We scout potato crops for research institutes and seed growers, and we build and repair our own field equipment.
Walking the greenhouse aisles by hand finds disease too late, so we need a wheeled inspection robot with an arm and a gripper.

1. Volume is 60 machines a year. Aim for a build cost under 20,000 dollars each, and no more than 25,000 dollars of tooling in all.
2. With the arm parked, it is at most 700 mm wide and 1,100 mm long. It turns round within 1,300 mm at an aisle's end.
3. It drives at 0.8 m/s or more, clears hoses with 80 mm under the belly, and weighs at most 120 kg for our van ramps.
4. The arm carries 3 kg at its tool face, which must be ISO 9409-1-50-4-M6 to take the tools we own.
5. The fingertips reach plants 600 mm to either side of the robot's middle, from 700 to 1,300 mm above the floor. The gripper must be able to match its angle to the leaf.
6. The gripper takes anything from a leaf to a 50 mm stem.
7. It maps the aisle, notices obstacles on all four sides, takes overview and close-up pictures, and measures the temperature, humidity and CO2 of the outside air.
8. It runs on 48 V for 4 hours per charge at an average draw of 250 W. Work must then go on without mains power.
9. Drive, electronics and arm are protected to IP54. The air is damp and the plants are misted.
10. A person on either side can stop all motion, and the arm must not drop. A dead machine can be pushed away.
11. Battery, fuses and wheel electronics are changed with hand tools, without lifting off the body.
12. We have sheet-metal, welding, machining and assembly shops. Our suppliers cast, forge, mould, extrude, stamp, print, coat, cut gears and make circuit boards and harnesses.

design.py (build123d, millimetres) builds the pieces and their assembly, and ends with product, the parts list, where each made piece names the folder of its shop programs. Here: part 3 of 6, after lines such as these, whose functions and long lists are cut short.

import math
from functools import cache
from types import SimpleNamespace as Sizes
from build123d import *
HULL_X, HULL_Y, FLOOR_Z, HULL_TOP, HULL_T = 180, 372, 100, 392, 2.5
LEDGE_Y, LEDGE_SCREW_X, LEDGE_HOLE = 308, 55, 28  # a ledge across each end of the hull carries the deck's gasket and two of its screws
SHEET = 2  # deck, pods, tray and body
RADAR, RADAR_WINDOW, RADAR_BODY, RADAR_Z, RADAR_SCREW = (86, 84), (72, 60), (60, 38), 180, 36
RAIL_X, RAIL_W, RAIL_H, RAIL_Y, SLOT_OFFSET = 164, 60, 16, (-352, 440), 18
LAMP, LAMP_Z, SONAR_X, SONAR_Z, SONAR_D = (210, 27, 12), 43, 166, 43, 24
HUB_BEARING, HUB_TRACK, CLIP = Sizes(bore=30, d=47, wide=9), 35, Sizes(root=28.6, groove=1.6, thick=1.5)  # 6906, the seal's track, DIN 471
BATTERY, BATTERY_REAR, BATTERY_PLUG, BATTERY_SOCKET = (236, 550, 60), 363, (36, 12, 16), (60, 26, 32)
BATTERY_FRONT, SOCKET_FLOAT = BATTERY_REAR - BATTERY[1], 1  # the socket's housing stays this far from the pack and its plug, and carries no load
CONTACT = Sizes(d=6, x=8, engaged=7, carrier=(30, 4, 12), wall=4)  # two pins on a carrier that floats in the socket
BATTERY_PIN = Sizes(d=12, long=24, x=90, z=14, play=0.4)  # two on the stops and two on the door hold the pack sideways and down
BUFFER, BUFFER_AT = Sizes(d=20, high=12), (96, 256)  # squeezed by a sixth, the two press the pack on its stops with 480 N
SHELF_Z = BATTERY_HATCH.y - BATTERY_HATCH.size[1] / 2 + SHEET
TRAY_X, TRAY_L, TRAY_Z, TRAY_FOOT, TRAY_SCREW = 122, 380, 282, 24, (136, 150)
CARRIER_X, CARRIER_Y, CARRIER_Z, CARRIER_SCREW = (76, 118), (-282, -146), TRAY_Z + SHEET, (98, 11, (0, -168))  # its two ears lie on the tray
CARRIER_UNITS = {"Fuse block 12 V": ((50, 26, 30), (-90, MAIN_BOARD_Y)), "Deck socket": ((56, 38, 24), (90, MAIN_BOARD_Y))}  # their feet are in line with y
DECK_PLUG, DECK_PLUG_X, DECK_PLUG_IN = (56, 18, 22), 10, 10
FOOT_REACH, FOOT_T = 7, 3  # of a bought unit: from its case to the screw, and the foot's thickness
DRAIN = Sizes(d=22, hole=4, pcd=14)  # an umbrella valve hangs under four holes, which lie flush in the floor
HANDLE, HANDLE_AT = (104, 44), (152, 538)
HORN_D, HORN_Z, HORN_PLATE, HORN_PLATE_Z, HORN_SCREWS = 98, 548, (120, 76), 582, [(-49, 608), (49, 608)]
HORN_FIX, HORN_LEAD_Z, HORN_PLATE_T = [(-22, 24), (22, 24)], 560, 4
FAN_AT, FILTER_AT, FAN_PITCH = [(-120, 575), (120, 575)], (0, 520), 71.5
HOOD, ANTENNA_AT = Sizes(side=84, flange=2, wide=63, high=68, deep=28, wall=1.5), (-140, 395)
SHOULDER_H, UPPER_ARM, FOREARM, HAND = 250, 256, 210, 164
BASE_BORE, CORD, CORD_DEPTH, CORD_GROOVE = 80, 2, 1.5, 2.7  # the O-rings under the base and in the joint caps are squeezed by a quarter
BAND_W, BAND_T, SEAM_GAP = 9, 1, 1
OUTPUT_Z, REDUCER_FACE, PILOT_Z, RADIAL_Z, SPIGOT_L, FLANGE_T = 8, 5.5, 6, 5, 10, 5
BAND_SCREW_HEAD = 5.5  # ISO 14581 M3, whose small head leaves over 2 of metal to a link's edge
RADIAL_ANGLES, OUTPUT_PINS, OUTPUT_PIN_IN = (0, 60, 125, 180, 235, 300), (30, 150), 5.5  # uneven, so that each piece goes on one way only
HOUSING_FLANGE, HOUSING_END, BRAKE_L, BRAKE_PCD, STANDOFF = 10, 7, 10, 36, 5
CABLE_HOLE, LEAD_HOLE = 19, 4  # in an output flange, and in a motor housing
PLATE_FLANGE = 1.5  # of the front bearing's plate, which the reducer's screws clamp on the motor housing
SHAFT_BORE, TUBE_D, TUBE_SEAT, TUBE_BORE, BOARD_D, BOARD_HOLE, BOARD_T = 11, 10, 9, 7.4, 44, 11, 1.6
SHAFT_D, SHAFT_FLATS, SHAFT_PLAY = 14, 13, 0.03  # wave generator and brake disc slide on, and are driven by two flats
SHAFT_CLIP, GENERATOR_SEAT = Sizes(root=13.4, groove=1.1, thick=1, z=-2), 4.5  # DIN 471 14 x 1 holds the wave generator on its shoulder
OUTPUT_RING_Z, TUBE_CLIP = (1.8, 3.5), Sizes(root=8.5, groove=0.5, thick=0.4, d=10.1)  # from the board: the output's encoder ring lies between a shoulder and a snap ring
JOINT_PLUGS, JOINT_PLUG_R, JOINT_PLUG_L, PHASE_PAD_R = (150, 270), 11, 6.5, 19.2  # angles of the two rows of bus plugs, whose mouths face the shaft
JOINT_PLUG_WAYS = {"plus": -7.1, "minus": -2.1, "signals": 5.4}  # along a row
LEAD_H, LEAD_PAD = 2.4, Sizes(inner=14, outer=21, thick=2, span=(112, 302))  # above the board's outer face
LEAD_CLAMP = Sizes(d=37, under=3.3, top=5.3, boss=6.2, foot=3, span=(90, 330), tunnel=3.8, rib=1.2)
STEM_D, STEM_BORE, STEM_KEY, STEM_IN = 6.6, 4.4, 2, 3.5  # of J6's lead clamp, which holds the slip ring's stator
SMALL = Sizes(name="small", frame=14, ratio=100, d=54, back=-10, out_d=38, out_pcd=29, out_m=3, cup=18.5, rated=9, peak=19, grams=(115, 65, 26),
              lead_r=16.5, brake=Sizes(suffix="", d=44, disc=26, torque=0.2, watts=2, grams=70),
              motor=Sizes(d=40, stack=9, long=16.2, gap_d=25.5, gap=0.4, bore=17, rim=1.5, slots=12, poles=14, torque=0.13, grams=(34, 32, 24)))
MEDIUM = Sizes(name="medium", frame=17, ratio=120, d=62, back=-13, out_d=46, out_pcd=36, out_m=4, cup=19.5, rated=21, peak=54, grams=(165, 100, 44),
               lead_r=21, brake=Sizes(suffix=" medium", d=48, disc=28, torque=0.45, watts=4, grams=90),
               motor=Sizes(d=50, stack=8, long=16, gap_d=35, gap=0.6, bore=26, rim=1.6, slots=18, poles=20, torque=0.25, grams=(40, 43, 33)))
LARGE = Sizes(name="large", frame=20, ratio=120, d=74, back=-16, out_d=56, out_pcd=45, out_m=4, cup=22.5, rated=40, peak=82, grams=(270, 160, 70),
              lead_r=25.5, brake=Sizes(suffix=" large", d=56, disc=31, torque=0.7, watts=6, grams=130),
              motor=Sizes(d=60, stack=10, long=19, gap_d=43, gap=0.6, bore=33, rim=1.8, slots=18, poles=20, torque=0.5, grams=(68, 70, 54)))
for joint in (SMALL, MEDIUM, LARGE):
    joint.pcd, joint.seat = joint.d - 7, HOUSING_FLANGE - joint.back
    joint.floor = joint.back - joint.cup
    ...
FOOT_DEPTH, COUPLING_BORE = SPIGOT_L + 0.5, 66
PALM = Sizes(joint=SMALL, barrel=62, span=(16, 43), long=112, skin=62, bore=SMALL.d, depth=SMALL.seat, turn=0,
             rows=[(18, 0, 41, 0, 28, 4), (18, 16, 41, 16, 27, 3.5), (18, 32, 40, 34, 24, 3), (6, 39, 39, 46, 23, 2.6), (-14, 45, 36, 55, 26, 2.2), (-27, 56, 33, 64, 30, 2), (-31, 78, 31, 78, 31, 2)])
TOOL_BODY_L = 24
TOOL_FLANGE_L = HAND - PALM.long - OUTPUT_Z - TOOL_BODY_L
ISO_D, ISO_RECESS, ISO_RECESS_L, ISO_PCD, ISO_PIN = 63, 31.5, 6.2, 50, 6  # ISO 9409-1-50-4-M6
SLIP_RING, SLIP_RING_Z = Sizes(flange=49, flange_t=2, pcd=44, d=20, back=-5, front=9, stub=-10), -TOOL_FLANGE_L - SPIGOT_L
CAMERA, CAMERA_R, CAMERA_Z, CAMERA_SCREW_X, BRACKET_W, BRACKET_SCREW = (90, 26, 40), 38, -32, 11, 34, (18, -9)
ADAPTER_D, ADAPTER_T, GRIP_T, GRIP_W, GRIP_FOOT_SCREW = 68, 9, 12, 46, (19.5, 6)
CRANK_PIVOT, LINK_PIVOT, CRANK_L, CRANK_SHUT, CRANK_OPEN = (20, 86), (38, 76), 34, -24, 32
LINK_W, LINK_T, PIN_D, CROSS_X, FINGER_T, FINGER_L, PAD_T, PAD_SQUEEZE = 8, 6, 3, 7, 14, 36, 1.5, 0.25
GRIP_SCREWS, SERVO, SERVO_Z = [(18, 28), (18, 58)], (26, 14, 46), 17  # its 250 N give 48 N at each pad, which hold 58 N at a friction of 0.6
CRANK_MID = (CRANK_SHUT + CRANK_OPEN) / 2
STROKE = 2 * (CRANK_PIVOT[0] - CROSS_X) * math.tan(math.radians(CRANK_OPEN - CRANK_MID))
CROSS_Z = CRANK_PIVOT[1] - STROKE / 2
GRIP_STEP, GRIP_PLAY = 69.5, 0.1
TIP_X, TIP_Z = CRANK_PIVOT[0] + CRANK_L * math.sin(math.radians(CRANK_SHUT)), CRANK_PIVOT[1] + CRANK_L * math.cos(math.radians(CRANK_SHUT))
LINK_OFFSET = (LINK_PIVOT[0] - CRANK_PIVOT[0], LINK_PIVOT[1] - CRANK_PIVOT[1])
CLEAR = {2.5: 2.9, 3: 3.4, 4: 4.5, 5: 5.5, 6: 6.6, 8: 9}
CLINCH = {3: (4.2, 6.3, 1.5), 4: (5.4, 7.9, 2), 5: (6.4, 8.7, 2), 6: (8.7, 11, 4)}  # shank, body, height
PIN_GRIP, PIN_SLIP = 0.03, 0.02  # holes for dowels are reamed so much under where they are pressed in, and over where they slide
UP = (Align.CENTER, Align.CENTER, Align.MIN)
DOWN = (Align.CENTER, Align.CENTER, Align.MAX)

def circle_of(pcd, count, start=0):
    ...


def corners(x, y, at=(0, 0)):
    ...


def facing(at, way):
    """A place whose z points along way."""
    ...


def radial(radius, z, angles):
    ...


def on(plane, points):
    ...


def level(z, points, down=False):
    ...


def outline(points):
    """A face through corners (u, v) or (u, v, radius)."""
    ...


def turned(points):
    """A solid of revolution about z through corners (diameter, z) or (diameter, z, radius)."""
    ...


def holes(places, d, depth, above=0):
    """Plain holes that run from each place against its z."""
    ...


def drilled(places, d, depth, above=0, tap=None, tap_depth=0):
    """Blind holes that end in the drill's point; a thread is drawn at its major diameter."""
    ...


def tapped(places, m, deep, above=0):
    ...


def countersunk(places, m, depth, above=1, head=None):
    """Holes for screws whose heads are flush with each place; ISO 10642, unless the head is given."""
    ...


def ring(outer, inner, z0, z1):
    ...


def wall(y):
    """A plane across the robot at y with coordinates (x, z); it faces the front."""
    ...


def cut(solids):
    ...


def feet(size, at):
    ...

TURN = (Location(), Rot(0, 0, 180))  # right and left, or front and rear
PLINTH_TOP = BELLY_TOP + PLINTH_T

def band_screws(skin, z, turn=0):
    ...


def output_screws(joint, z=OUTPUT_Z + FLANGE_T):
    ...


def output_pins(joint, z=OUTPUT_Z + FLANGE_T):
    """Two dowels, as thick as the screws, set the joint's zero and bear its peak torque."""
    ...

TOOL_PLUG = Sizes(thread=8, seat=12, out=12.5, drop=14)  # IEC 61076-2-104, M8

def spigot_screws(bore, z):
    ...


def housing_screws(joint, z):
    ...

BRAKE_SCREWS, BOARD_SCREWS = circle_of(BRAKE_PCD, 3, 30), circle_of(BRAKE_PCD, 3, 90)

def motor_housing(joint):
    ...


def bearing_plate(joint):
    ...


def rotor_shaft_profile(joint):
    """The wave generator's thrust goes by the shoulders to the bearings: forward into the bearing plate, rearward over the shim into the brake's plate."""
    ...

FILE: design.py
def flats(across, z0, z1):
    """What lies outside the shaft's two flats."""
    with BuildPart(mode=Mode.PRIVATE) as segments:
        add(ring(SHAFT_D + 1, 0, z0, z1))
        with Locations((0, 0, z0)):
            Box(2 * SHAFT_D, across, z1 - z0, align=UP, mode=Mode.SUBTRACT)
    return segments.part


def shaft_flats(joint):
    return (joint.back + GENERATOR_SEAT, 0), (joint.end - BRAKE_L, joint.end)


def rotor_shaft(joint):
    with BuildPart() as shaft:
        add(turned(rotor_shaft_profile(joint)))
        cut(ring(SHAFT_D + 1, SHAFT_CLIP.root, SHAFT_CLIP.z, SHAFT_CLIP.z + SHAFT_CLIP.groove))
        for ends in shaft_flats(joint):
            cut(flats(SHAFT_FLATS - 0.02, *ends))
    return shaft.part


def cable_tube_profile(joint):
    end, shoulder, seat, d = joint.board_z - BOARD_T + 0.3, joint.board_z + OUTPUT_RING_Z[1], TUBE_SEAT - 0.03, TUBE_D - 0.03
    outside = [(seat - 0.6, end), (seat, end + 0.3), (seat, shoulder), (d, shoulder), (d, OUTPUT_Z - 1.5), (13, OUTPUT_Z - 1.5), (13, OUTPUT_Z)]
    return [(TUBE_BORE, end), *outside, (TUBE_BORE + 2, OUTPUT_Z), (TUBE_BORE, OUTPUT_Z - 1)]


def tube_groove_z(joint):
    return joint.board_z + OUTPUT_RING_Z[0] - TUBE_CLIP.groove


def cable_tube(joint):
    with BuildPart() as tube:
        add(turned(cable_tube_profile(joint)))
        cut(ring(TUBE_D, TUBE_CLIP.root, tube_groove_z(joint), tube_groove_z(joint) + TUBE_CLIP.groove))
    return tube.part


def make_motor_housing_small():
    return motor_housing(SMALL)


def make_motor_housing_medium():
    return motor_housing(MEDIUM)


def make_motor_housing_large():
    return motor_housing(LARGE)


def make_bearing_plate_small():
    return bearing_plate(SMALL)


def make_bearing_plate_medium():
    return bearing_plate(MEDIUM)


def make_bearing_plate_large():
    return bearing_plate(LARGE)


def make_rotor_shaft_small():
    return rotor_shaft(SMALL)


def make_rotor_shaft_medium():
    return rotor_shaft(MEDIUM)


def make_rotor_shaft_large():
    return rotor_shaft(LARGE)


def make_cable_tube_small():
    return cable_tube(SMALL)


def make_cable_tube_medium():
    return cable_tube(MEDIUM)


def make_cable_tube_large():
    return cable_tube(LARGE)


def make_cable_bush():
    d = CABLE_HOLE + 0.3
    with BuildPart() as bush:
        add(turned([(11, 1, 0.8), (22.5, 1), (22.5, 0), (d, 0), (d, 1 - FLANGE_T), (d - 1.3, 0.4 - FLANGE_T), (11, 0.4 - FLANGE_T)]))
    return bush.part


BUSH_BEAD = BOARD_HOLE + 0.3


def tube_bush_profile(seat=BOARD_HOLE):
    """From the board's inner face; a bead snaps through the board."""
    bead, bore, lip = BUSH_BEAD, TUBE_SEAT + 0.01, -BOARD_T - 1
    outside = [(BOARD_HOLE + 1, 0.9), (BOARD_HOLE + 1, 0), (seat, 0), (seat, -BOARD_T), (bead, -BOARD_T), (bead, lip + 0.7), (bead - 0.7, lip)]
    inside = [(TUBE_BORE + 1.2, lip), (TUBE_BORE, lip + 0.6), (TUBE_BORE, -BOARD_T), (bore, -BOARD_T), (bore, 0.6), (bore + 0.6, 0.9)]
    return list(dict.fromkeys(outside + inside))


def make_tube_bush():
    """The cable tube's rear bearing: it centres the output's encoder ring over its reader, and its lip keeps the leads off the board's edge."""
    with BuildPart() as bush:
        add(turned(tube_bush_profile()))
    return bush.part


def make_joint_board():
    with BuildPart() as board:
        with BuildSketch():
            Circle(BOARD_D / 2)
            Circle(BOARD_HOLE / 2, mode=Mode.SUBTRACT)
            with Locations(*BOARD_SCREWS):
                Circle(1.35, mode=Mode.SUBTRACT)
        extrude(amount=BOARD_T)
    return board.part


def sector(outer, inner, z0, z1, span):
    with BuildPart(mode=Mode.PRIVATE) as part:
        revolve(Rot(0, 0, span[0]) * (Plane.XZ * outline([(inner / 2, z0), (outer / 2, z0), (outer / 2, z1), (inner / 2, z1)])), Axis.Z, span[1] - span[0])
    return part.part


def make_lead_pad():
    """From the board's outer face."""
    with BuildPart() as pad:
        add(sector(LEAD_PAD.outer, LEAD_PAD.inner, -LEAD_PAD.thick, 0, LEAD_PAD.span))
    return pad.part


def make_lead_clamp():
    """The board's screws draw it down: it presses each lead into the pad before its plug."""
    size, (plus, minus, signals) = LEAD_CLAMP, JOINT_PLUG_WAYS.values()
    ribs, back = (plus - (size.tunnel + size.rib) / 2, (plus + minus) / 2), JOINT_PLUG_R + JOINT_PLUG_L + 1
    with BuildPart() as clamp:
        add(sector(size.d, LEAD_PAD.outer, -size.top, -size.under, size.span))
        add(sector(LEAD_PAD.outer, LEAD_PAD.inner, -size.top, -size.under, (size.span[0], LEAD_PAD.span[1])))
        with PolarLocations(BRAKE_PCD / 2, len(BOARD_SCREWS), size.span[0]):
            Cylinder(size.boss / 2, size.foot, align=DOWN)
            with Locations((0, 0, -size.top)):
                Box(5, 5, size.top - 2, align=(Align.MAX, Align.CENTER, Align.MIN))
                with Locations((-2.6, 0)):  # room for the screw's head
                    Box(6, size.boss + 1, size.top - size.foot, align=(Align.MIN, Align.CENTER, Align.MIN), mode=Mode.SUBTRACT)
        for angle in JOINT_PLUGS:
            for across in ribs:
                rim = math.sqrt((size.d / 2) ** 2 - across ** 2) - 0.5
                rib = outline([(JOINT_PLUG_R, 0), (back, 0), (back, -2), (rim, -size.top), (JOINT_PLUG_R, -size.top)])
                extrude(Rot(0, 0, angle) * (wall(across) * rib), size.rib / 2, both=True)
            with Locations(Rot(0, 0, angle) * Pos(JOINT_PLUG_R, signals)):  # room for the signal plug and its latch
                Box(12, 10, size.top, align=(Align.MIN, Align.CENTER, Align.MAX), mode=Mode.SUBTRACT)
        cut(holes(level(0, BOARD_SCREWS), CLEAR[2.5], size.top))
    return clamp.part

def make_slip_ring_anchor():
    """J6's lead clamp. Its hollow stem carries the leads untwisted through the turning cable tube, and its forked end holds the slip ring's stator."""
    size, start, stop = LEAD_CLAMP, LEAD_CLAMP.span[0], LEAD_PAD.span[1] - 360
    end = HAND - PALM.long + SLIP_RING_Z + SLIP_RING.stub + STEM_IN - SMALL.board_z + BOARD_T
    with BuildPart() as anchor:
        add(make_lead_clamp())
        add(sector(LEAD_PAD.outer, LEAD_PAD.inner, -size.top, -size.under, (stop, start)))
        r = LEAD_PAD.inner / 2
        web = outline([(STEM_BORE / 2, -1.4), (r - 1, -1.4), (r + 1, -size.under), (r + 1, -size.top), (r, -size.top), (STEM_BORE / 2, -2.6)])
        revolve(Rot(0, 0, stop + 30) * (Plane.XZ * web), Axis.Z, 80)
        add(turned([(STEM_BORE, -1.4), (STEM_D, -1.4), (STEM_D, end - 0.3), (STEM_D - 0.6, end), (STEM_BORE, end)]))
        with Locations((0, 0, end)):
            Box(STEM_D + 1, STEM_KEY + 0.1, STEM_IN + 0.5, align=DOWN, mode=Mode.SUBTRACT)
    return anchor.part


REDUCER_THREAD = 5.5


def reducer_screws(joint):
    return spigot_screws(joint.d, -RADIAL_Z)


def make_reducer_housing(joint):
    """Circular spline and the outer race of the output bearing."""
    d, bore, back = joint.d - 0.02, joint.out_d + 0.1, joint.back
    outside = [(d, back + PLATE_FLANGE), (d, REDUCER_FACE - 0.4), (d - 0.8, REDUCER_FACE)]
    inside = [(bore, REDUCER_FACE), (bore, 4.6), (bore - 3, 3.1), (bore, 1.6), (bore, back + PLATE_FLANGE)]
    with BuildPart() as housing:
        add(turned(outside + inside))
        cut(holes(housing_screws(joint, REDUCER_FACE), CLEAR[3], REDUCER_FACE - back))
        cut(holes(housing_screws(joint, REDUCER_FACE), 5.8, REDUCER_FACE - back - 11))
        cut(holes(reducer_screws(joint), 3, REDUCER_THREAD, 0.5))
    return housing.part


def make_reducer_output(joint):
    """Flexspline cup on the inner race of the output bearing."""
    d, rim = joint.out_d - 0.02, joint.back + 5.5
    with BuildPart() as output:
        add(turned([(TUBE_D, 0.5), (d - 1.6, 0.5), (d - 1.6, rim), (d, rim), (d, 1.6), (d - 3, 3.1), (d, 4.6), (d, OUTPUT_Z - 0.3), (d - 0.6, OUTPUT_Z), (13.2, OUTPUT_Z), (13.2, OUTPUT_Z - 1.5), (TUBE_D, OUTPUT_Z - 1.5)]))
        cut(holes(output_screws(joint, OUTPUT_Z), joint.out_m, 6.5))
        cut(holes(output_pins(joint, OUTPUT_Z), joint.out_m - PIN_GRIP, OUTPUT_PIN_IN))
    return output.part


def make_wave_generator(joint):
    d, low, cam = joint.out_d - 1.8, joint.back + GENERATOR_SEAT, joint.back + 5.8
    with BuildPart() as generator:
        add(turned([(SHAFT_D, low), (19, low), (19, cam), (d, cam), (d, cam + 4), (26, cam + 4), (26, 0), (22, 0), (22, SHAFT_CLIP.z), (SHAFT_D, SHAFT_CLIP.z)]))
        add(flats(SHAFT_FLATS + 0.02, low, SHAFT_CLIP.z))
    return generator.part


def make_stator(joint):
    motor = joint.motor
    with BuildPart() as stack:
        add(ring(motor.d, motor.gap_d, 0, motor.stack))
        with PolarLocations(motor.gap_d / 2, motor.slots):
            Box(2.4, 1.2, motor.stack, align=UP, mode=Mode.SUBTRACT)
    return stack.part


def make_windings(joint):
    motor = joint.motor
    tall, outer, inner = (motor.long - motor.stack) / 2, motor.d - 2 * motor.rim, motor.gap_d + 2.6
    with BuildPart() as windings:
        add(turned([(inner, 0), (outer, 0), (outer, -tall, 1.2), (inner, -tall, 1.2)]))
        add(turned([(inner, motor.stack), (outer, motor.stack), (outer, motor.stack + tall, 1.2), (inner, motor.stack + tall, 1.2)]))
    return windings.part


def make_magnet_rotor(joint):
    motor = joint.motor
    d = motor.gap_d - 2 * motor.gap
    with BuildPart() as rotor:
        add(ring(d, motor.bore, -2, motor.stack + 2))
        with Locations((0, 0, -2)):
            with PolarLocations(d / 2, motor.poles):
                Box((d - motor.bore) * 0.55, 0.5, motor.stack + 4, align=UP, mode=Mode.SUBTRACT)
    return rotor.part


BRAKE_HEAD = 6  # grip of the brake's screws


def make_brake(joint):
    """It hangs from z = 0: plate, disc room, armature and coil."""
    with BuildPart() as brake:
        add(turned([(19, 0), (joint.brake.d, 0), (joint.brake.d, -BRAKE_L), (19, -BRAKE_L), (19, -3.6), (joint.brake.disc + 0.4, -3.6), (joint.brake.disc + 0.4, -1.4), (19, -1.4)]))
        cut(holes(level(-BRAKE_L, BRAKE_SCREWS, down=True), CLEAR[2.5], BRAKE_L))
        cut(holes(level(-BRAKE_L, BRAKE_SCREWS, down=True), 5, BRAKE_L - BRAKE_HEAD))
        cut(holes(level(-BRAKE_L, BOARD_SCREWS, down=True), 2.5, 7.5))
        with BuildSketch():  # notch for the motor's lead
            with Locations((min(joint.lead_r, PHASE_PAD_R) + 10, 0)):
                SlotCenterToCenter(20, LEAD_HOLE)
        extrude(amount=-BRAKE_L, mode=Mode.SUBTRACT)
    return brake.part


def make_brake_disc(joint):
    """It floats along the shaft between the brake's plate and armature."""
    with BuildPart() as disc:
        add(turned([(SHAFT_D, -0.3), (18, -0.3), (18, -1.5), (joint.brake.disc, -1.5), (joint.brake.disc, -3.5), (18, -3.5), (18, -7), (SHAFT_D, -7)]))
        add(flats(SHAFT_FLATS + 0.02, -7, -0.3))
    return disc.part


def make_motor_encoder_ring():
    """From the board's inner face."""
    with BuildPart() as code:
        add(turned([(13, 7.5), (17, 7.5), (17, 4.7), (28, 4.7), (28, 1.8), (19.5, 1.8), (19.5, 3.9), (13, 3.9)]))
    return code.part


def make_output_encoder_ring():
    with BuildPart() as code:
        add(ring(18.5, TUBE_SEAT, *OUTPUT_RING_Z))
    return code.part


READERS = [(0, -7.6), (0, 12)]


def make_encoder_reader():
    with BuildPart() as reader:
        Box(4, 3, 1.1, align=UP)
    return reader.part


# ---------------------------------------------------------------- tool end
def tool_body_profile():
    skin, d, long = PALM.skin, SMALL.d, TOOL_BODY_L
    half = [(d - 4, FOOT_DEPTH), (d, FOOT_DEPTH), (d, 0.4), (d + 0.8, 0), (skin - 2 * BAND_T, 0), (skin - 2 * BAND_T, BAND_W), (skin, BAND_W)]
    return half + [(dia, long - z) for dia, z in half[::-1]]


TOOL_BODY_SCREWS = band_screws(PALM.skin, RADIAL_Z) + band_screws(PALM.skin, TOOL_BODY_L - RADIAL_Z)


def make_tool_body():
    with BuildPart() as body:
        add(turned(tool_body_profile()))
        cut(countersunk(TOOL_BODY_SCREWS, 3, 4, 0.4, BAND_SCREW_HEAD))
    return body.part


def tool_flange_profile():
    """z = 0 is the flange's face."""
    back, d = -TOOL_FLANGE_L, SMALL.d - 0.04
    return [(0, -ISO_RECESS_L - 3), (37, -ISO_RECESS_L - 3), (37, back - SPIGOT_L), (d - 1, back - SPIGOT_L), (d, back - SPIGOT_L + 0.5), (d, back), (ISO_D, back), (ISO_D, -1), (ISO_D - 2, 0),
            (ISO_RECESS + 1.6, 0), (ISO_RECESS, -0.8), (ISO_RECESS, -ISO_RECESS_L), (0, -ISO_RECESS_L)]


ISO_SCREWS = circle_of(ISO_PCD, 4, 45)
SLIP_RING_SCREWS = circle_of(SLIP_RING.pcd, 3, 30)
BRACKET_SCREWS = (90 - BRACKET_SCREW[0], 90 + BRACKET_SCREW[0])
TOOL_LEAD_Z, CAMERA_LEAD_ANGLE, CAMERA_LEAD_HOLE, COAX_D = -13.5, 135, 5, 1.4
TOOL_SOCKET, CAMERA_LEAD = Plane((ISO_D / 2 - 0.7, 0, TOOL_LEAD_Z), x_dir=(0, 0, 1), z_dir=(1, 0, 0)).location, radial(ISO_D / 2, TOOL_LEAD_Z, [CAMERA_LEAD_ANGLE])
TOOL_THREADS = [(spigot_screws(SMALL.d, -TOOL_FLANGE_L - RADIAL_Z), 3, 6.2), (level(0, ISO_SCREWS), 6, 9), (radial(ISO_D / 2, BRACKET_SCREW[1], BRACKET_SCREWS), 3, 7.5),
                (level(SLIP_RING_Z, SLIP_RING_SCREWS, down=True), 2.5, 4)]  # places, size, depth


def make_tool_flange():
    with BuildPart() as flange:
        add(turned(tool_flange_profile()))
        for places, m, deep in TOOL_THREADS:
            cut(tapped(places, m, deep, 0.5))
        cut(drilled(level(0, [(0, -ISO_PCD / 2)]), ISO_PIN + 0.01, 8))  # 6 H7
        cut(holes(CAMERA_LEAD, CAMERA_LEAD_HOLE, 14, 0.5))
        cut(holes([TOOL_SOCKET], TOOL_PLUG.thread, 14))
        cut(holes([TOOL_SOCKET], TOOL_PLUG.seat, 0, 2))
    return flange.part


BRACKET_R = CAMERA_R - 3  # under the screws' heads
CAMERA_SCREWS = [facing((side * CAMERA_SCREW_X, CAMERA_R, CAMERA_Z - CAMERA[2] / 2), (0, -1, 0)) for side in (-1, 1)]
BRACKET_T = 5


def make_slip_ring():
    """Its capsule turns with the tool flange."""
    with BuildPart() as capsule:
        add(ring(SLIP_RING.flange, 0, -SLIP_RING.flange_t, 0))
        cut(holes(level(0, SLIP_RING_SCREWS), CLEAR[2.5], SLIP_RING.flange_t))
        add(ring(SLIP_RING.d, 0, SLIP_RING.back, SLIP_RING.front))
        cut(turned([(0, SLIP_RING.back), (8.1, SLIP_RING.back), (8.1, -2.05), (12.1, -2.05), (12.1, 5.05), (0, 5.05)]))
    return capsule.part


def make_slip_ring_stator():
    """It stands still with the hand: the anchor's fork goes over the key in its socket."""
    stub, floor = SLIP_RING.stub, SLIP_RING.stub + STEM_IN + 0.5
    with BuildPart() as stator:
        add(turned([(0, floor), (STEM_D + 0.3, floor), (STEM_D + 0.3, stub + 0.5), (STEM_D + 1.3, stub), (9.5, stub), (9.5, SLIP_RING.back - 0.3), (8, SLIP_RING.back - 0.3), (8, -2), (12, -2), (12, 5), (0, 5)]))
        with Locations(*level(floor, circle_of(STEM_D - 0.6, 2))):
            Box(1.6, STEM_KEY, STEM_IN - 0.5, align=DOWN)
    return stator.part


def make_camera_bracket():
    under, back, toe = CAMERA_R - BRACKET_T, CAMERA_Z - CAMERA[2] + 6, BRACKET_SCREW[1] + 7
    with BuildPart() as bracket:
        extrude(Plane.YZ * outline([(under, back), (CAMERA_R, back), (CAMERA_R, toe, 2), (25, toe), (25, toe - 16), (under, toe - 16)]), BRACKET_W / 2, both=True)
        cut(ring(ISO_D, 0, toe - 17, 0))
        cut(holes(radial(BRACKET_R, BRACKET_SCREW[1], BRACKET_SCREWS), CLEAR[3], 5))
        cut(holes(radial(BRACKET_R + 9, BRACKET_SCREW[1], BRACKET_SCREWS), 6.2, 9))
        cut(countersunk([p * Pos(0, 0, BRACKET_T) for p in CAMERA_SCREWS], 3, BRACKET_T))
    return bracket.part


def camera_outline(inset):
    with BuildSketch(mode=Mode.PRIVATE) as face:
        with Locations((0, CAMERA_R + CAMERA[1] / 2)):
            RectangleRounded(CAMERA[0] - 2 * inset, CAMERA[1] - 2 * inset, 10 - inset)
    return face.sketch


def make_wrist_camera():
    with BuildPart() as camera:
        extrude(Plane.XY.offset(CAMERA_Z) * camera_outline(0), -CAMERA[2])
        fillet(camera.edges().group_by(Axis.Z)[0], 5)
        extrude(Plane.XY.offset(CAMERA_Z) * camera_outline(1.5), -1.5, mode=Mode.SUBTRACT)
        cut(tapped(CAMERA_SCREWS, 3, 6))
        with Locations(*[(0, CAMERA_R + CAMERA[1], CAMERA_Z - z) for z in (24, 31)]):
            with GridLocations(10, 0, 6, 1):
                Box(7.5, 2, 1.5, mode=Mode.SUBTRACT)  # vents
        extrude(Plane.XY.offset(CAMERA_Z - 12) * (camera_outline(-1) - camera_outline(0.5)), -0.8, mode=Mode.SUBTRACT)  # seam of the case
    return camera.part


def make_camera_glass():
    with BuildPart() as glass:
        extrude(Plane.XY.offset(CAMERA_Z) * camera_outline(1.5), -1.5)
        with Locations(*[(x, CAMERA_R + CAMERA[1] / 2, CAMERA_Z) for x in (-32, -17, 12, 33)]):
            Cylinder(4, 1, mode=Mode.SUBTRACT)  # lenses and projector
    return glass.part


# ---------------------------------------------------------------- gripper; its flat pieces are drawn in x and y, with y along the tool
def adapter_profile():
    spigot = ISO_RECESS - 0.04
    return [(0, -5), (spigot - 1, -5), (spigot, -4.5), (spigot, 0), (ADAPTER_D, 0), (ADAPTER_D, ADAPTER_T - 2), (ADAPTER_D - 4, ADAPTER_T), (0, ADAPTER_T)]


def make_gripper_adapter():
    with BuildPart() as adapter:
        add(turned(adapter_profile()))
        cut(holes(level(ADAPTER_T, ISO_SCREWS), CLEAR[6], ADAPTER_T))
        cut(holes(level(ADAPTER_T, ISO_SCREWS), 11, 4))
        cut(holes(level(ADAPTER_T, [(0, -ISO_PCD / 2)]), ISO_PIN - PIN_GRIP, ADAPTER_T))
        cut(countersunk(level(0, corners(*GRIP_FOOT_SCREW), down=True), 3, ADAPTER_T, 0))
    return adapter.part


GRIP_LINK_DEPTH, GRIP_POCKET_DEPTH, GRIP_CORNER, CROSS_W, CROSS_FOOT = LINK_T / 2 + GRIP_PLAY, SERVO[1] / 2 + GRIP_PLAY, 2.6, 22, 10
GRIP_PIVOTS = [(side * x, y) for side in (1, -1) for x, y in (CRANK_PIVOT, LINK_PIVOT)]
GRIP_LEAD = (50, 5)  # along the tool, width


def mirrored(half):
    return half + [(-p[0], *p[1:]) for p in half[::-1]]


def gripper_outline():
    return outline(mirrored([(GRIP_W / 2, ADAPTER_T), (GRIP_W / 2, 58, 20), (LINK_PIVOT[0] + 8, 70, 6), (LINK_PIVOT[0] + 8, 81, 6), (CRANK_PIVOT[0] + 3, CRANK_PIVOT[1] + 7, 6)]))


def gripper_pocket():
    """Servo's bed, the rod's way and the crosshead's guide."""
    bed, low, high, guide, floor = SERVO[0] / 2 + GRIP_PLAY, SERVO_Z - GRIP_PLAY, SERVO_Z + SERVO[2] + GRIP_PLAY, CROSS_W / 2 + GRIP_PLAY, CROSS_Z - CROSS_FOOT - 3
    return outline(mirrored([(bed, low, GRIP_CORNER), (bed, high, GRIP_CORNER), (3.5, high), (3.5, floor), (guide, floor, GRIP_CORNER), (guide, CRANK_PIVOT[1] + 14)]))


def make_gripper_half():
    """z = 0 is the face on which the two halves meet."""
    with BuildPart() as half:
        extrude(gripper_outline(), -GRIP_T)
        with Locations((0, GRIP_STEP, 0)):
            Box(120, 40, GRIP_LINK_DEPTH, align=(Align.CENTER, Align.MIN, Align.MAX), mode=Mode.SUBTRACT)
        extrude(gripper_pocket(), -GRIP_POCKET_DEPTH, mode=Mode.SUBTRACT)
        with Locations((0, GRIP_LEAD[0], 0)):
            Box(60, GRIP_LEAD[1], GRIP_LEAD[1] / 2, align=DOWN, mode=Mode.SUBTRACT)  # way for the lead
        cut(holes(level(0, GRIP_PIVOTS), PIN_D - PIN_GRIP, GRIP_T))
        cut(holes(level(0, GRIP_SCREWS), 3, GRIP_T))
        cut(countersunk(level(-GRIP_T, [(-x, y) for x, y in GRIP_SCREWS], down=True), 3, GRIP_T))
        cut(tapped([facing((side * GRIP_FOOT_SCREW[0], ADAPTER_T, -GRIP_FOOT_SCREW[1]), (0, -1, 0)) for side in (1, -1)], 3, 8))
    return half.part


LINK_HOLE, FORK_L, FORK_W, FORK_SLOT = PIN_D + 0.03, 17, PIN_D + 0.1, 5


def make_gripper_link():
    with BuildPart() as link:
        with BuildSketch():
            with Locations((0, CRANK_L / 2)):
                SlotCenterToCenter(CRANK_L, LINK_W, rotation=90)
            with Locations((0, 0), (0, CRANK_L)):
                Circle(LINK_HOLE / 2, mode=Mode.SUBTRACT)
        extrude(amount=LINK_T / 2, both=True)
    return link.part


def make_gripper_crank():
    with BuildPart() as crank:
        with BuildSketch() as sketch:
            with Locations((0, CRANK_L / 2)):
                SlotCenterToCenter(CRANK_L, LINK_W, rotation=90)
            with Locations(Rot(0, 0, CRANK_MID)):
                Rectangle(FORK_L, LINK_W, align=(Align.MAX, Align.CENTER))
            fillet(sketch.vertices().sort_by_distance((-LINK_W / 2, LINK_W / 2, 0))[0], 3)
            with Locations(Rot(0, 0, CRANK_MID) * Pos(-FORK_L, 0)):
                SlotCenterToCenter(2 * FORK_SLOT, FORK_W, mode=Mode.SUBTRACT)
            with Locations((0, 0), (0, CRANK_L)):
                Circle(LINK_HOLE / 2, mode=Mode.SUBTRACT)
        extrude(amount=LINK_T / 2, both=True)
    return crank.part


FINGER_FACE, FINGER_FORK = PAD_T - PAD_SQUEEZE - TIP_X, 6  # the pads press on each other before the servo reaches its end


def finger_outline():
    x, y = LINK_OFFSET
    return outline([(FINGER_FACE, -3, 3), (x + 1, y - 6, 4), (x + 7, y + 2, 4), (6, 12, 10), (FINGER_FACE + 5, FINGER_L, 2), (FINGER_FACE, FINGER_L)])


def make_finger():
    with BuildPart() as finger:
        extrude(finger_outline(), FINGER_T / 2, both=True)
        with Locations((0, FINGER_FORK, 0)):
            Box(80, 40, 2 * GRIP_LINK_DEPTH, align=(Align.CENTER, Align.MAX, Align.CENTER), mode=Mode.SUBTRACT)
        cut(holes(level(FINGER_T / 2, [(0, 0), LINK_OFFSET]), PIN_D - PIN_GRIP, FINGER_T))
    return finger.part


PAD_L = 22


def make_finger_pad():
    with BuildPart() as pad:
        with BuildSketch():
            RectangleRounded(PAD_L, FINGER_T - 1, 2)
        extrude(amount=PAD_T)
    return pad.part


CROSS_NOSE, CROSS_WEB = 4, 4


def make_crosshead():
    with BuildPart() as crosshead:
        with BuildSketch():
            with Locations((0, (CROSS_NOSE - CROSS_FOOT - 1) / 2)):
                RectangleRounded(CROSS_W, CROSS_FOOT + CROSS_NOSE + 1, 3)
        extrude(amount=SERVO[1] / 2, both=True)
        with Locations((0, CROSS_WEB - CROSS_FOOT - 1, 0)):
            Box(40, 20, 2 * GRIP_LINK_DEPTH, align=(Align.CENTER, Align.MIN, Align.CENTER), mode=Mode.SUBTRACT)
        cut(holes(level(SERVO[1] / 2, [(-CROSS_X, 0), (CROSS_X, 0)]), PIN_D - PIN_GRIP, SERVO[1]))
        cut(holes([facing((0, -CROSS_FOOT - 1, 0), (0, -1, 0))], 3, CROSS_WEB))
    return crosshead.part


ROD_END, ROD_FOOT = CROSS_Z - CROSS_FOOT - 1, SERVO_Z + 20


def make_servo():
    with BuildPart() as servo:
        with BuildSketch():
            with Locations((0, SERVO_Z + SERVO[2] / 2)):
                RectangleRounded(SERVO[0], SERVO[2], 3)
        extrude(amount=SERVO[1] / 2, both=True)
        add(Rot(-90, 0, 0) * turned([(0, ROD_FOOT), (8.1, ROD_FOOT), (8.1, ROD_FOOT + 5 + STROKE), (5.06, ROD_FOOT + 5 + STROKE), (5.06, ROD_END), (0, ROD_END)]), mode=Mode.SUBTRACT)
    return servo.part


def make_servo_rod():
    with BuildPart() as rod:
        add(Rot(-90, 0, 0) * turned([(0, ROD_FOOT), (8, ROD_FOOT), (8, ROD_FOOT + 5), (5, ROD_FOOT + 5), (5, ROD_END), (3, ROD_END), (3, ROD_END + CROSS_WEB), (0, ROD_END + CROSS_WEB)]))
    return rod.part


# ================================================================ standard parts and bought units
HEADS = {  # standard; head diameter, head height and key size by thread
    "Cap screw": ("ISO4762", {2.5: (4.5, 2.5, 2), 3: (5.5, 3, 2.5), 4: (7, 4, 3), 5: (8.5, 5, 4), 6: (10, 6, 5), 8: (13, 8, 6)}),
    "Button screw": ("ISO7380", {2.5: (4.7, 1.5, 1.5), 3: (5.7, 1.65, 2), 4: (7.6, 2.2, 2.5), 5: (9.5, 2.75, 3), 8: (14, 4.4, 5)}),
    "Countersunk screw": ("ISO10642", {3: (6.72, 1.86, 2), 4: (8.96, 2.48, 2.5), 5: (11.2, 3.1, 3), 8: (17.92, 4.96, 5)}),
}
CAP, BUTTON, SUNK = HEADS


def make_screw(kind, m, length):
    d, high, key = HEADS[kind][1][m]
    head = {CAP: [(m, 0), (d, 0), (d, 0.9 * high), (0.9 * d, high), (0, high)],
            BUTTON: [(m, 0), (d, 0), (d, 0.15 * high), (0.8 * d, 0.65 * high), (1.25 * key, high), (0, high)],
            SUNK: [(m, -high), (d, 0), (0, 0)]}[kind]
    with BuildPart() as screw:
        add(turned([(0, -length), (0.8 * m, -length), (m, 0.1 * m - length), *head]))
        with BuildSketch(Plane.XY.offset(head[-1][1])):
            RegularPolygon(key / 2, 6, major_radius=False)
        extrude(amount=-0.55 * high, mode=Mode.SUBTRACT)
    return screw.part


def make_band_screw(length):
    land = 0.4
    with BuildPart() as screw:
        add(turned([(0, land - length), (2.4, land - length), (3, land + 0.3 - length), (3, (3 - BAND_SCREW_HEAD) / 2), (BAND_SCREW_HEAD, 0), (BAND_SCREW_HEAD, land), (0, land)]))
        with BuildSketch(Plane.XY.offset(land)):
            RegularPolygon(1.3, 6)  # hexalobular
        extrude(amount=-0.8, mode=Mode.SUBTRACT)
    return screw.part


def make_tapping_screw(length):
    with BuildPart() as screw:
        add(turned([(0, -length), (2.9, 2 - length), (2.9, 0), (5.6, 0), (5.6, 2.4, 1.5), (0, 2.4)]))
    return screw.part


def make_nut(m, flats, high):
    with BuildPart() as nut:
        with BuildSketch():
            RegularPolygon(flats / 2, 6, major_radius=False)
            Circle(m / 2, mode=Mode.SUBTRACT)
        extrude(amount=high)
    return nut.part


def make_lock_nut(m, flats, hexagon, high):
    with BuildPart() as nut:
        add(make_nut(m, flats, hexagon))
        add(turned([(m, hexagon), (0.94 * flats, hexagon), (0.8 * flats, high), (m, high)]))
    return nut.part


def make_clinch_nut(m):
    shank, body, high = CLINCH[m]
    with BuildPart() as nut:
        add(turned([(m, -0.9), (shank, -0.9), (shank, 0), (body, 0), (body, high), (m, high)]))
    return nut.part


def make_sleeve(outer, inner, z0, z1):
    """Bearing rings, inserts and washers."""
    with BuildPart() as sleeve:
        add(ring(outer, inner, z0, z1))
    return sleeve.part


def make_dowel(d, length):
    with BuildPart() as pin:
        Cylinder(d / 2, length, align=UP)
        chamfer(pin.edges().filter_by(GeomType.CIRCLE), 0.3)
    return pin.part


def make_slot_nut():
    half = [(2.95, 0.9), (2.95, 0), (5.3, 0), (5.3, -3.2), (3.5, -5)]
    with BuildPart() as nut:
        extrude(wall(11) * outline(mirrored(half)), 17)
        Hole(2.5)
    return nut.part


def make_standoff(m, flats, high, deep):
    with BuildPart() as standoff:
        with BuildSketch():
            RegularPolygon(flats / 2, 6, major_radius=False)
        extrude(amount=high)
        Cylinder(m / 2, 6, align=DOWN)
        cut(holes([Pos(0, 0, high)], m, deep))
    return standoff.part


def make_circlip(size, wide, lug, gap):
    with BuildPart() as clip:
        with BuildSketch():
            with Locations((0, wide / 5)):
                Circle(size.root / 2 + 0.8 * wide)
            with Locations(*[(side * (gap + lug) / 2, -math.sqrt((size.root + 0.9 * lug) ** 2 - (gap + lug) ** 2) / 2) for side in (-1, 1)]):
                Circle(lug / 2)
            Circle(size.root / 2, mode=Mode.SUBTRACT)
            Rectangle(gap, size.root, align=(Align.CENTER, Align.MAX), mode=Mode.SUBTRACT)
        extrude(amount=size.thick)
    return clip.part


def make_snap_ring():
    with BuildPart() as clip:
        with BuildSketch():
            Circle(TUBE_CLIP.d / 2)
            Circle(TUBE_CLIP.root / 2, mode=Mode.SUBTRACT)
            Rectangle(1, TUBE_CLIP.d, align=(Align.CENTER, Align.MAX), mode=Mode.SUBTRACT)
        extrude(amount=TUBE_CLIP.thick)
    return clip.part


def make_o_ring(bore, cord=CORD):
    with BuildPart() as seal:
        Torus((bore + cord) / 2, cord / 2)
    return seal.part


def make_drain_valve():
    """Its stem snaps through the floor, and its rim lies on the underside."""
    stem, bead = DRAIN.hole, DRAIN.hole + 1.2
    with BuildPart() as valve:
        add(turned([(0, -5.5), (stem - 1, -5.5), (bead, -3.4), (bead, -SHEET - 0.1), (stem, -SHEET - 0.1), (stem, 1.2), (DRAIN.d - 2, 0), (DRAIN.d, 0), (DRAIN.d, 0.5), (stem, 2.4), (0, 2.4)]))
    return valve.part


def make_shaft_seal():
    with BuildPart() as seal:
        add(turned([(37, 0), (HUB_BEARING.d, 0), (HUB_BEARING.d, 7), (44, 7), (44, 2), (40, 2), (40, 6), (37, 6), (HUB_TRACK, 5), (HUB_TRACK, 4.4), (37, 3)]))
    return seal.part


def make_plug(hole, head, deep):
    d = hole + 0.3  # over its ribs
    with BuildPart() as plug:
        add(turned([(0, 3), (head, 3, 1.5), (head, 0), (d, 0), (d, 1 - deep), (d - 1.5, -deep), (d - 3, -deep), (d - 3, 0), (0, 0)]))
    return plug.part


def make_grommet(hole, bore, flange, panel, leads=None):
    """With leads it is a blind one, whose skin is pierced for each lead and grips it."""
    barb = hole + 0.3 * (hole - bore)
    with BuildPart() as grommet:
        add(turned([(bore, 2.2), (flange, 2.2, 1), (flange, 0), (hole, 0), (hole, -panel), (barb, -panel), (hole - 1, -panel - 2.2), (bore, -panel - 2.2)]))
        if leads:
            add(ring(bore, 0, 1.4, 2.2))
            for x, y, d in leads.values():
                cut(holes(level(2.2, [(x, y)]), d, 0.8))
    return grommet.part


def make_collar_ring(outer, inner):
    """Sponge, 22 thick, squeezed to the rails' height."""
    with BuildPart() as collar:
        add(ring(outer, inner, 0, RAIL_H + 0.4))
    return collar.part


def make_gland():
    with BuildPart() as gland:
        with BuildSketch():
            RegularPolygon(7.5, 6, major_radius=False)
        extrude(amount=3.5)
        add(turned([(6.5, -8), (12, -8), (12, 5.5), (16.7, 5.5), (16.7, 22, 4), (6.5, 22)]))
        Hole(3.25)
    return gland.part


def make_unit(size, fins=0):
    """A cased electrical unit with two screw feet; its terminals are on top, or between its fins."""
    long, wide, high = size
    with BuildPart() as unit:
        with BuildSketch():
            RectangleRounded(long, wide, 3)
        extrude(amount=high)
        with BuildSketch():
            RectangleRounded(long + 2 * FOOT_REACH + 12, min(wide - 8, 30), 4)
        extrude(amount=FOOT_T)
        cut(holes(level(FOOT_T, feet(size, (0, 0))), CLEAR[4], FOOT_T))
        if fins:
            with Locations((0, 0, high)):
                with GridLocations((long - 20) / fins, 0, fins, 1):
                    Box((long - 20) / fins / 2, wide - 24, 6, align=DOWN, mode=Mode.SUBTRACT)
    return unit.part


CONTACT_AT = [(side * CONTACT.x, BATTERY_SOCKET[2] / 2) for side in (-1, 1)]
CONTACT_ROOT = BATTERY_SOCKET[1] / 2 - BATTERY_PLUG[1] - CONTACT.wall


def make_battery_socket():
    wide, thick, high = CONTACT.carrier
    with BuildPart() as socket:
        add(make_unit(BATTERY_SOCKET))
        with Locations((0, BATTERY_SOCKET[1] / 2, BATTERY_SOCKET[2] / 2)):
            Box(BATTERY_PLUG[0] + 2 * SOCKET_FLOAT, BATTERY_PLUG[1], BATTERY_PLUG[2] + 2 * SOCKET_FLOAT, align=(Align.CENTER, Align.MAX, Align.CENTER), mode=Mode.SUBTRACT)
        with Locations((0, CONTACT_ROOT - thick / 2, BATTERY_SOCKET[2] / 2)):
            Box(wide + 2 * SOCKET_FLOAT, thick, high + 2 * SOCKET_FLOAT, mode=Mode.SUBTRACT)
        cut(holes(on(wall(CONTACT_ROOT), CONTACT_AT), CONTACT.d + 2 * SOCKET_FLOAT, CONTACT.wall))
    return socket.part


def make_battery_contacts():
    with BuildPart() as contacts:
        with Locations((0, CONTACT_ROOT - CONTACT.carrier[1] / 2, BATTERY_SOCKET[2] / 2)):
            Box(*CONTACT.carrier)
        with Locations(*on(wall(CONTACT_ROOT), CONTACT_AT)):
            Cylinder(CONTACT.d / 2, CONTACT.wall + SOCKET_FLOAT + CONTACT.engaged, align=DOWN)
        chamfer(contacts.edges().group_by(Axis.Y)[-1], 1.5)
    return contacts.part


def make_deck_socket():
    size = CARRIER_UNITS["Deck socket"][0]
    with BuildPart() as socket:
        add(make_unit(size))
        with Locations((0, -DECK_PLUG_X, size[2])):
            Box(DECK_PLUG[0] - 6, DECK_PLUG[1] - 6, DECK_PLUG_IN, align=DOWN, mode=Mode.SUBTRACT)
        with Locations(*[(side * size[0] / 2, -DECK_PLUG_X, size[2] - 6) for side in (-1, 1)]):  # notches for the plug's latches
            Box(1.6, 9, 3, align=DOWN, mode=Mode.SUBTRACT)
    return socket.part


def make_deck_plug():
    x = DECK_PLUG[0] / 2
    with BuildPart() as plug:
        with BuildSketch():
            RectangleRounded(*DECK_PLUG[:2], 3)
        extrude(amount=DECK_PLUG[2])
        Box(DECK_PLUG[0] - 6.1, DECK_PLUG[1] - 6.1, DECK_PLUG_IN - 0.5, align=DOWN)
        for turn in TURN:
            latch = [(x, 16), (x + 2.2, 16), (x + 2.2, -8.5), (x + 0.8, -8.5), (x - 0.6, -6), (x + 0.8, -6), (x + 0.8, 13), (x, 13)]
            extrude(turn * (Plane.XZ * outline(latch)), 4, both=True)
    return plug.part


def make_buffer():
    """It is drawn at its free height, 2 into the battery."""
    with BuildPart() as buffer:
        add(turned([(0, 0), (BUFFER.d, 0), (BUFFER.d - 2, BUFFER.high, 1), (0, BUFFER.high)]))
    return buffer.part


def make_battery_pin():
    d, long = BATTERY_PIN.d, BATTERY_PIN.long
    with BuildPart() as pin:
        add(turned([(0, 0), (d, 0), (d, long - 7), (d - 7, long), (0, long)]))
        cut(tapped([FLIP], 5, 12))
    return pin.part


def make_battery():
    """A drawer pack: its plug finds the socket as it slides home, and a grip in its back draws it out."""
    with BuildPart() as battery:
        with BuildSketch():
            RectangleRounded(*BATTERY[:2], 10)
        extrude(amount=BATTERY[2])
        with Locations((0, -BATTERY[1] / 2, BATTERY_SOCKET[2] / 2)):
            Box(*BATTERY_PLUG, align=(Align.CENTER, Align.MAX, Align.CENTER))
        chamfer(battery.edges().group_by(Axis.Y)[0], 3)
        grip = [(0, 12), (-26, 12), (-26, 52), (-6, 52), (-6, 38), (0, 38)]
        extrude(Plane.YZ * outline([(BATTERY[1] / 2 + y, z) for y, z in grip]), 50, both=True, mode=Mode.SUBTRACT)
        bushes = on(wall(-BATTERY[1] / 2), [(side * BATTERY_PIN.x, BATTERY_PIN.z) for side in (-1, 1)])
        cut(holes([turn * place for turn in TURN for place in bushes], BATTERY_PIN.d + BATTERY_PIN.play, BATTERY_PIN.long + 2))
        cut(holes(on(wall(-BATTERY[1] / 2 - BATTERY_PLUG[1]), CONTACT_AT), CONTACT.d, CONTACT.engaged + 2))
    return battery.part


def make_panel_unit(d, head, high, deep):
    """A round unit in one panel hole, with a thread for its nut."""
    with BuildPart() as unit:
        add(turned([(0, high), (head - 8, high), (head - 8, high + 1), (head, high + 1, 1), (head, 0), (d, 0), (d, -14), (d - 2, -14), (d - 2, -deep), (0, -deep)]))
    return unit.part


def make_main_switch():
    with BuildPart() as switch:
        add(make_panel_unit(22, 44, 6, 40))
        Box(34, 8, 22, align=UP)
    return switch.part


RELEASE_DEEP = 38


def make_release_switch():
    with BuildPart() as switch:
        add(make_panel_unit(22, 30, 8, RELEASE_DEEP))
        with Locations((0, 0, 8)):
            Box(9, 2, 6, align=DOWN, mode=Mode.SUBTRACT)  # keyhole
    return switch.part


STOP_TRAVEL, STOP_DEEP, GAUGE_DEEP = 4, 40, 20
POD_PLUG = Sizes(thread=12, out=15, drop=20)  # IEC 61076-2-101, M12, on the backs of stop buttons and gauge


def make_gauge():
    with BuildPart() as gauge:
        add(make_panel_unit(40, 50, 4, GAUGE_DEEP))
        add(ring(POD_PLUG.thread, 0, -GAUGE_DEEP - 8.5, -GAUGE_DEEP))
    return gauge.part

def make_stop_body():
    with BuildPart() as body:
        add(turned([(0, -12), (12.1, -12), (12.1, 9), (30, 9), (36, 0), (22, 0), (22, -14), (20, -14), (20, -STOP_DEEP), (0, -STOP_DEEP)]))
        add(ring(POD_PLUG.thread, 0, -STOP_DEEP - 8.5, -STOP_DEEP))
    return body.part


def make_stop_head():
    with BuildPart() as head:
        add(turned([(0, STOP_TRAVEL - 12), (12, STOP_TRAVEL - 12), (12, 9 + STOP_TRAVEL), (32, 9 + STOP_TRAVEL), (30, 27, 2), (0, 28)]))
    return head.part


def make_lamp():
    with BuildPart() as lamp:
        with BuildSketch():
            RectangleRounded(*LAMP[:2], 6)
        extrude(amount=LAMP[2] + 1)
        chamfer(lamp.edges().group_by(Axis.Z)[-1], 1)
    return lamp.part


def make_sonar():
    with BuildPart() as sonar:
        add(turned([(0, -18), (SONAR_D, -18), (SONAR_D, 0), (SONAR_D + 4, 0), (SONAR_D, 2), (16, 2), (16, 1.2), (0, 1.2)]))
    return sonar.part


def make_radar_window():
    with BuildPart(mode=Mode.PRIVATE) as window:
        with BuildSketch(Plane.XY.offset(FOOT_T)):
            RectangleRounded(*RADAR_WINDOW, 4)
        extrude(amount=-1.5)
    return window.part


def make_radar():
    with BuildPart() as radar:
        with BuildSketch():
            RectangleRounded(*RADAR, 4)
        extrude(amount=FOOT_T)
        with BuildSketch():
            RectangleRounded(*RADAR_BODY, 3)
        extrude(amount=-22)
        cut(make_radar_window())
        cut(holes(level(FOOT_T, [(0, -RADAR_SCREW), (0, RADAR_SCREW)]), CLEAR[4], FOOT_T))
    return radar.part


def make_handle():
    with BuildPart() as handle:
        with BuildSketch():
            RectangleRounded(HANDLE[0] + 14, HANDLE[1] + 8, 6)
        extrude(amount=2)
        with BuildSketch():
            RectangleRounded(HANDLE[0] - 0.3, HANDLE[1] - 0.3, 4)
        extrude(amount=-16)
        with BuildSketch(Plane.XY.offset(2)):
            RectangleRounded(HANDLE[0] - 5, HANDLE[1] - 5, 3)
        extrude(amount=-16, mode=Mode.SUBTRACT)
        with Locations((0, HANDLE[1] / 2 - 2, 2)):
            Box(60, 16, 3, align=(Align.CENTER, Align.MAX, Align.MAX))  # finger grip
    return handle.part


def make_horn():
    with BuildPart() as horn:
        add(turned([(0, 0), (72, 0), (72, 12), (HORN_D, 26), (HORN_D, 31, 2), (HORN_D - 8, 31), (56, 20, 10), (34, 18), (30, 32, 8), (0, 34)]))
        cut(tapped(level(0, HORN_FIX, down=True), 4, 7))
    return horn.part


FAN_CORNERS = corners(FAN_PITCH / 2, FAN_PITCH / 2)


def make_fan(side, thick, screws_at, screw_hole):
    with BuildPart() as fan:
        with BuildSketch():
            RectangleRounded(side, side, side / 20)
            Circle(0.475 * side, mode=Mode.SUBTRACT)
        extrude(amount=thick)
        Cylinder(0.22 * side, thick - 1, align=UP)
        with PolarLocations(0, 2, 45, 180):
            Box(0.975 * side, side / 20, 0.12 * thick, align=UP)  # struts
        with Locations((0, 0, 0.56 * thick)):
            with PolarLocations(0.325 * side, 7):
                Box(side / 4, 0.72 * thick, 1, rotation=(40, 0, 0))  # blades
        cut(holes(level(thick, screws_at), screw_hole, thick))
    return fan.part


def make_filter():
    with BuildPart() as cassette:
        with BuildSketch():
            RectangleRounded(84, 84, 4)
        extrude(amount=10)
        with Locations((0, 0, 0), (0, 0, 10)):
            Box(62, 62, 4, mode=Mode.SUBTRACT)
        cut(holes(level(10, FAN_CORNERS), 4, 10))
    return cassette.part


def make_rain_hood():
    """Air passes only by the mesh in its underside."""
    wide, high, deep, t = HOOD.wide, HOOD.high, HOOD.deep, HOOD.wall
    cowl = lambda inset: Plane.YZ * outline([(inset - high / 2, 0), (high / 2 - inset, 0), (high / 2 - inset, 6 - inset / 2), (high / 2 - deep + 6 - inset / 2, deep - inset), (inset - high / 2, deep - inset)])
    with BuildPart() as hood:
        with BuildSketch():
            RectangleRounded(HOOD.side, HOOD.side, 4)
        extrude(amount=HOOD.flange)
        extrude(cowl(0), wide / 2, both=True)
        extrude(cowl(t), wide / 2 - t, both=True, mode=Mode.SUBTRACT)
        with BuildSketch(wall(-high / 2)):  # mesh
            with Locations((0, (deep + HOOD.flange - t) / 2)):
                with GridLocations(0, 1.5, 1, 16):
                    Rectangle(wide - 4 * t, 1)
        extrude(amount=-t, mode=Mode.SUBTRACT)
        cut(holes(level(HOOD.flange, FAN_CORNERS), CLEAR[4], HOOD.flange))
    return hood.part


ANTENNA_STUD = 14


def make_antenna():
    with BuildPart() as antenna:
        add(turned([(0, -ANTENNA_STUD), (22, -ANTENNA_STUD), (22, 0), (50, 0), (50, 8), (42, 12), (38, 70, 12), (0, 70)]))
    return antenna.part


def make_socket(size):
    with BuildPart() as socket:
        with BuildSketch():
            RegularPolygon(size.thread / 2 + 1, 6, major_radius=False)
        extrude(amount=2.5)
        add(ring(size.thread, 0, -9, 8.5))
    return socket.part


def make_angled_plug(size):
    d, end = size.thread, size.out + size.thread / 2
    with BuildPart() as plug:
        add(turned([(d, 3), (d + 2, 3), (d + 2, 9.5), (d, 9.5), (d, end, d / 4), (0, end), (0, 8.5), (d, 8.5)]))
        add(facing((0, 0, size.out), (1, 0, 0)) * turned([(0, 0), (0.7 * d, 0), (0.55 * d, size.drop), (0, size.drop)]))
    return plug.part


# ================================================================ where each copy stands, what joins it, and the order of assembly
PLACES, BODIES, SCREWS = {}, {"chassis": []}, {}
JOINS, JOINTS, COUPLES, DRIVES, LOOPS, STOPS, WHEELS = [], [], [], [], [], [], []
X, Y, Z = Vector(1, 0, 0), Vector(0, 1, 0), Vector(0, 0, 1)
FLIP, TURNED_OVER = Rot(180, 0, 0), Rot(0, 180, 0)
PAST_LEDGE = HULL_Y - LEDGE_Y + 30


def copy(piece, place=Location(), body="chassis"):
    PLACES.setdefault(piece, []).append(place)
    BODIES.setdefault(body, []).append(name := f"{piece}-{len(PLACES[piece])}")
    return name


def copies(name, piece):
    return [place * piece for place in PLACES[name]]


def point(place, x=0, y=0, z=0):
    return (place * Pos(x, y, z)).position


def way(place, x=0, y=0, z=1):
    return (point(place, x, y, z) - place.position).normalized()


def put(names, side=None, travel=60):
    step = {"put": [names] if isinstance(names, str) else list(names)}
    return step | {"from": list(side), "travel": travel} if side is not None else step


def group(name, steps, side, travel=60):
    return [{"group": name, "steps": steps}, put("@" + name, side, travel)]


def join(a, b, how):
    JOINS.append([a, b, how])
    return a


def fit(piece, places, body="chassis", travel=20, into=None, how="press", then=None):
    """Puts copies in along their own z; those that come the same way share a step. then gives a further move out of a narrow place."""
    steps = []
    for place in places:
        name, side = copy(piece, place, body), way(place)
        if into:
            join(name, into, how)
        if then:
            steps.append({"put": [name], "path": [list(side * travel), list(then(place))]})
        elif steps and (Vector(steps[-1]["from"]) - side).length < 1e-6:
            steps[-1]["put"].append(name)
        else:
            steps.append(put(name, side, travel))
    return steps


def screws(kind, m, length, places, body="chassis", clear=3, then=None):
    """Those that go into metal threads are set with medium threadlocker."""
    SCREWS[name := f"{kind} M{m}x{length}"] = (kind, m, length)
    return fit(name, places, body, length + clear, then=then)


def behind(places, depth):
    """The same holes, seen from the far face."""
    return [place * Pos(0, 0, -depth) * FLIP for place in places]


def moved(base, places):
    return [base * place for place in places]


def clinched(m, places, thick, sheet):
    return fit(f"Clinch nut M{m}", behind(places, thick), travel=6, into=sheet)


def hinge(name, parent, child, place, limits=None):
    JOINTS.append({"name": name, "type": "hinge", "on": parent, "moves": child, "at": list(place.position), "axis": list(way(place))} | ({"range": list(limits)} if limits else {}))


def bearing(size, place, fixed, turning):
    return [copy(f"Bearing {size} outer ring", place, fixed), copy(f"Bearing {size} inner ring", place, turning)]


def unit(piece, size, at, z, base=Location()):
    """A bought unit on its two screws."""
    long = {TRAY_Z: 8, CARRIER_Z: 8, SHELF_Z: 8, PLINTH_TOP: 16}.get(z, 10)
    return [put(copy(piece, base * Pos(*at, z)), Z, 80), *screws(BUTTON, 4, long, moved(base, level(z + FOOT_T, feet(size, at))))]


def drains(z, points, sheet):
    return fit("Drain valve", level(z, points, down=True), into=sheet, how="snap")


def panel_unit(piece, nut, place, thick, travel=45):
    return [put(copy(piece, place), way(place), 50), *fit(nut, behind([place], thick), travel=travel)]
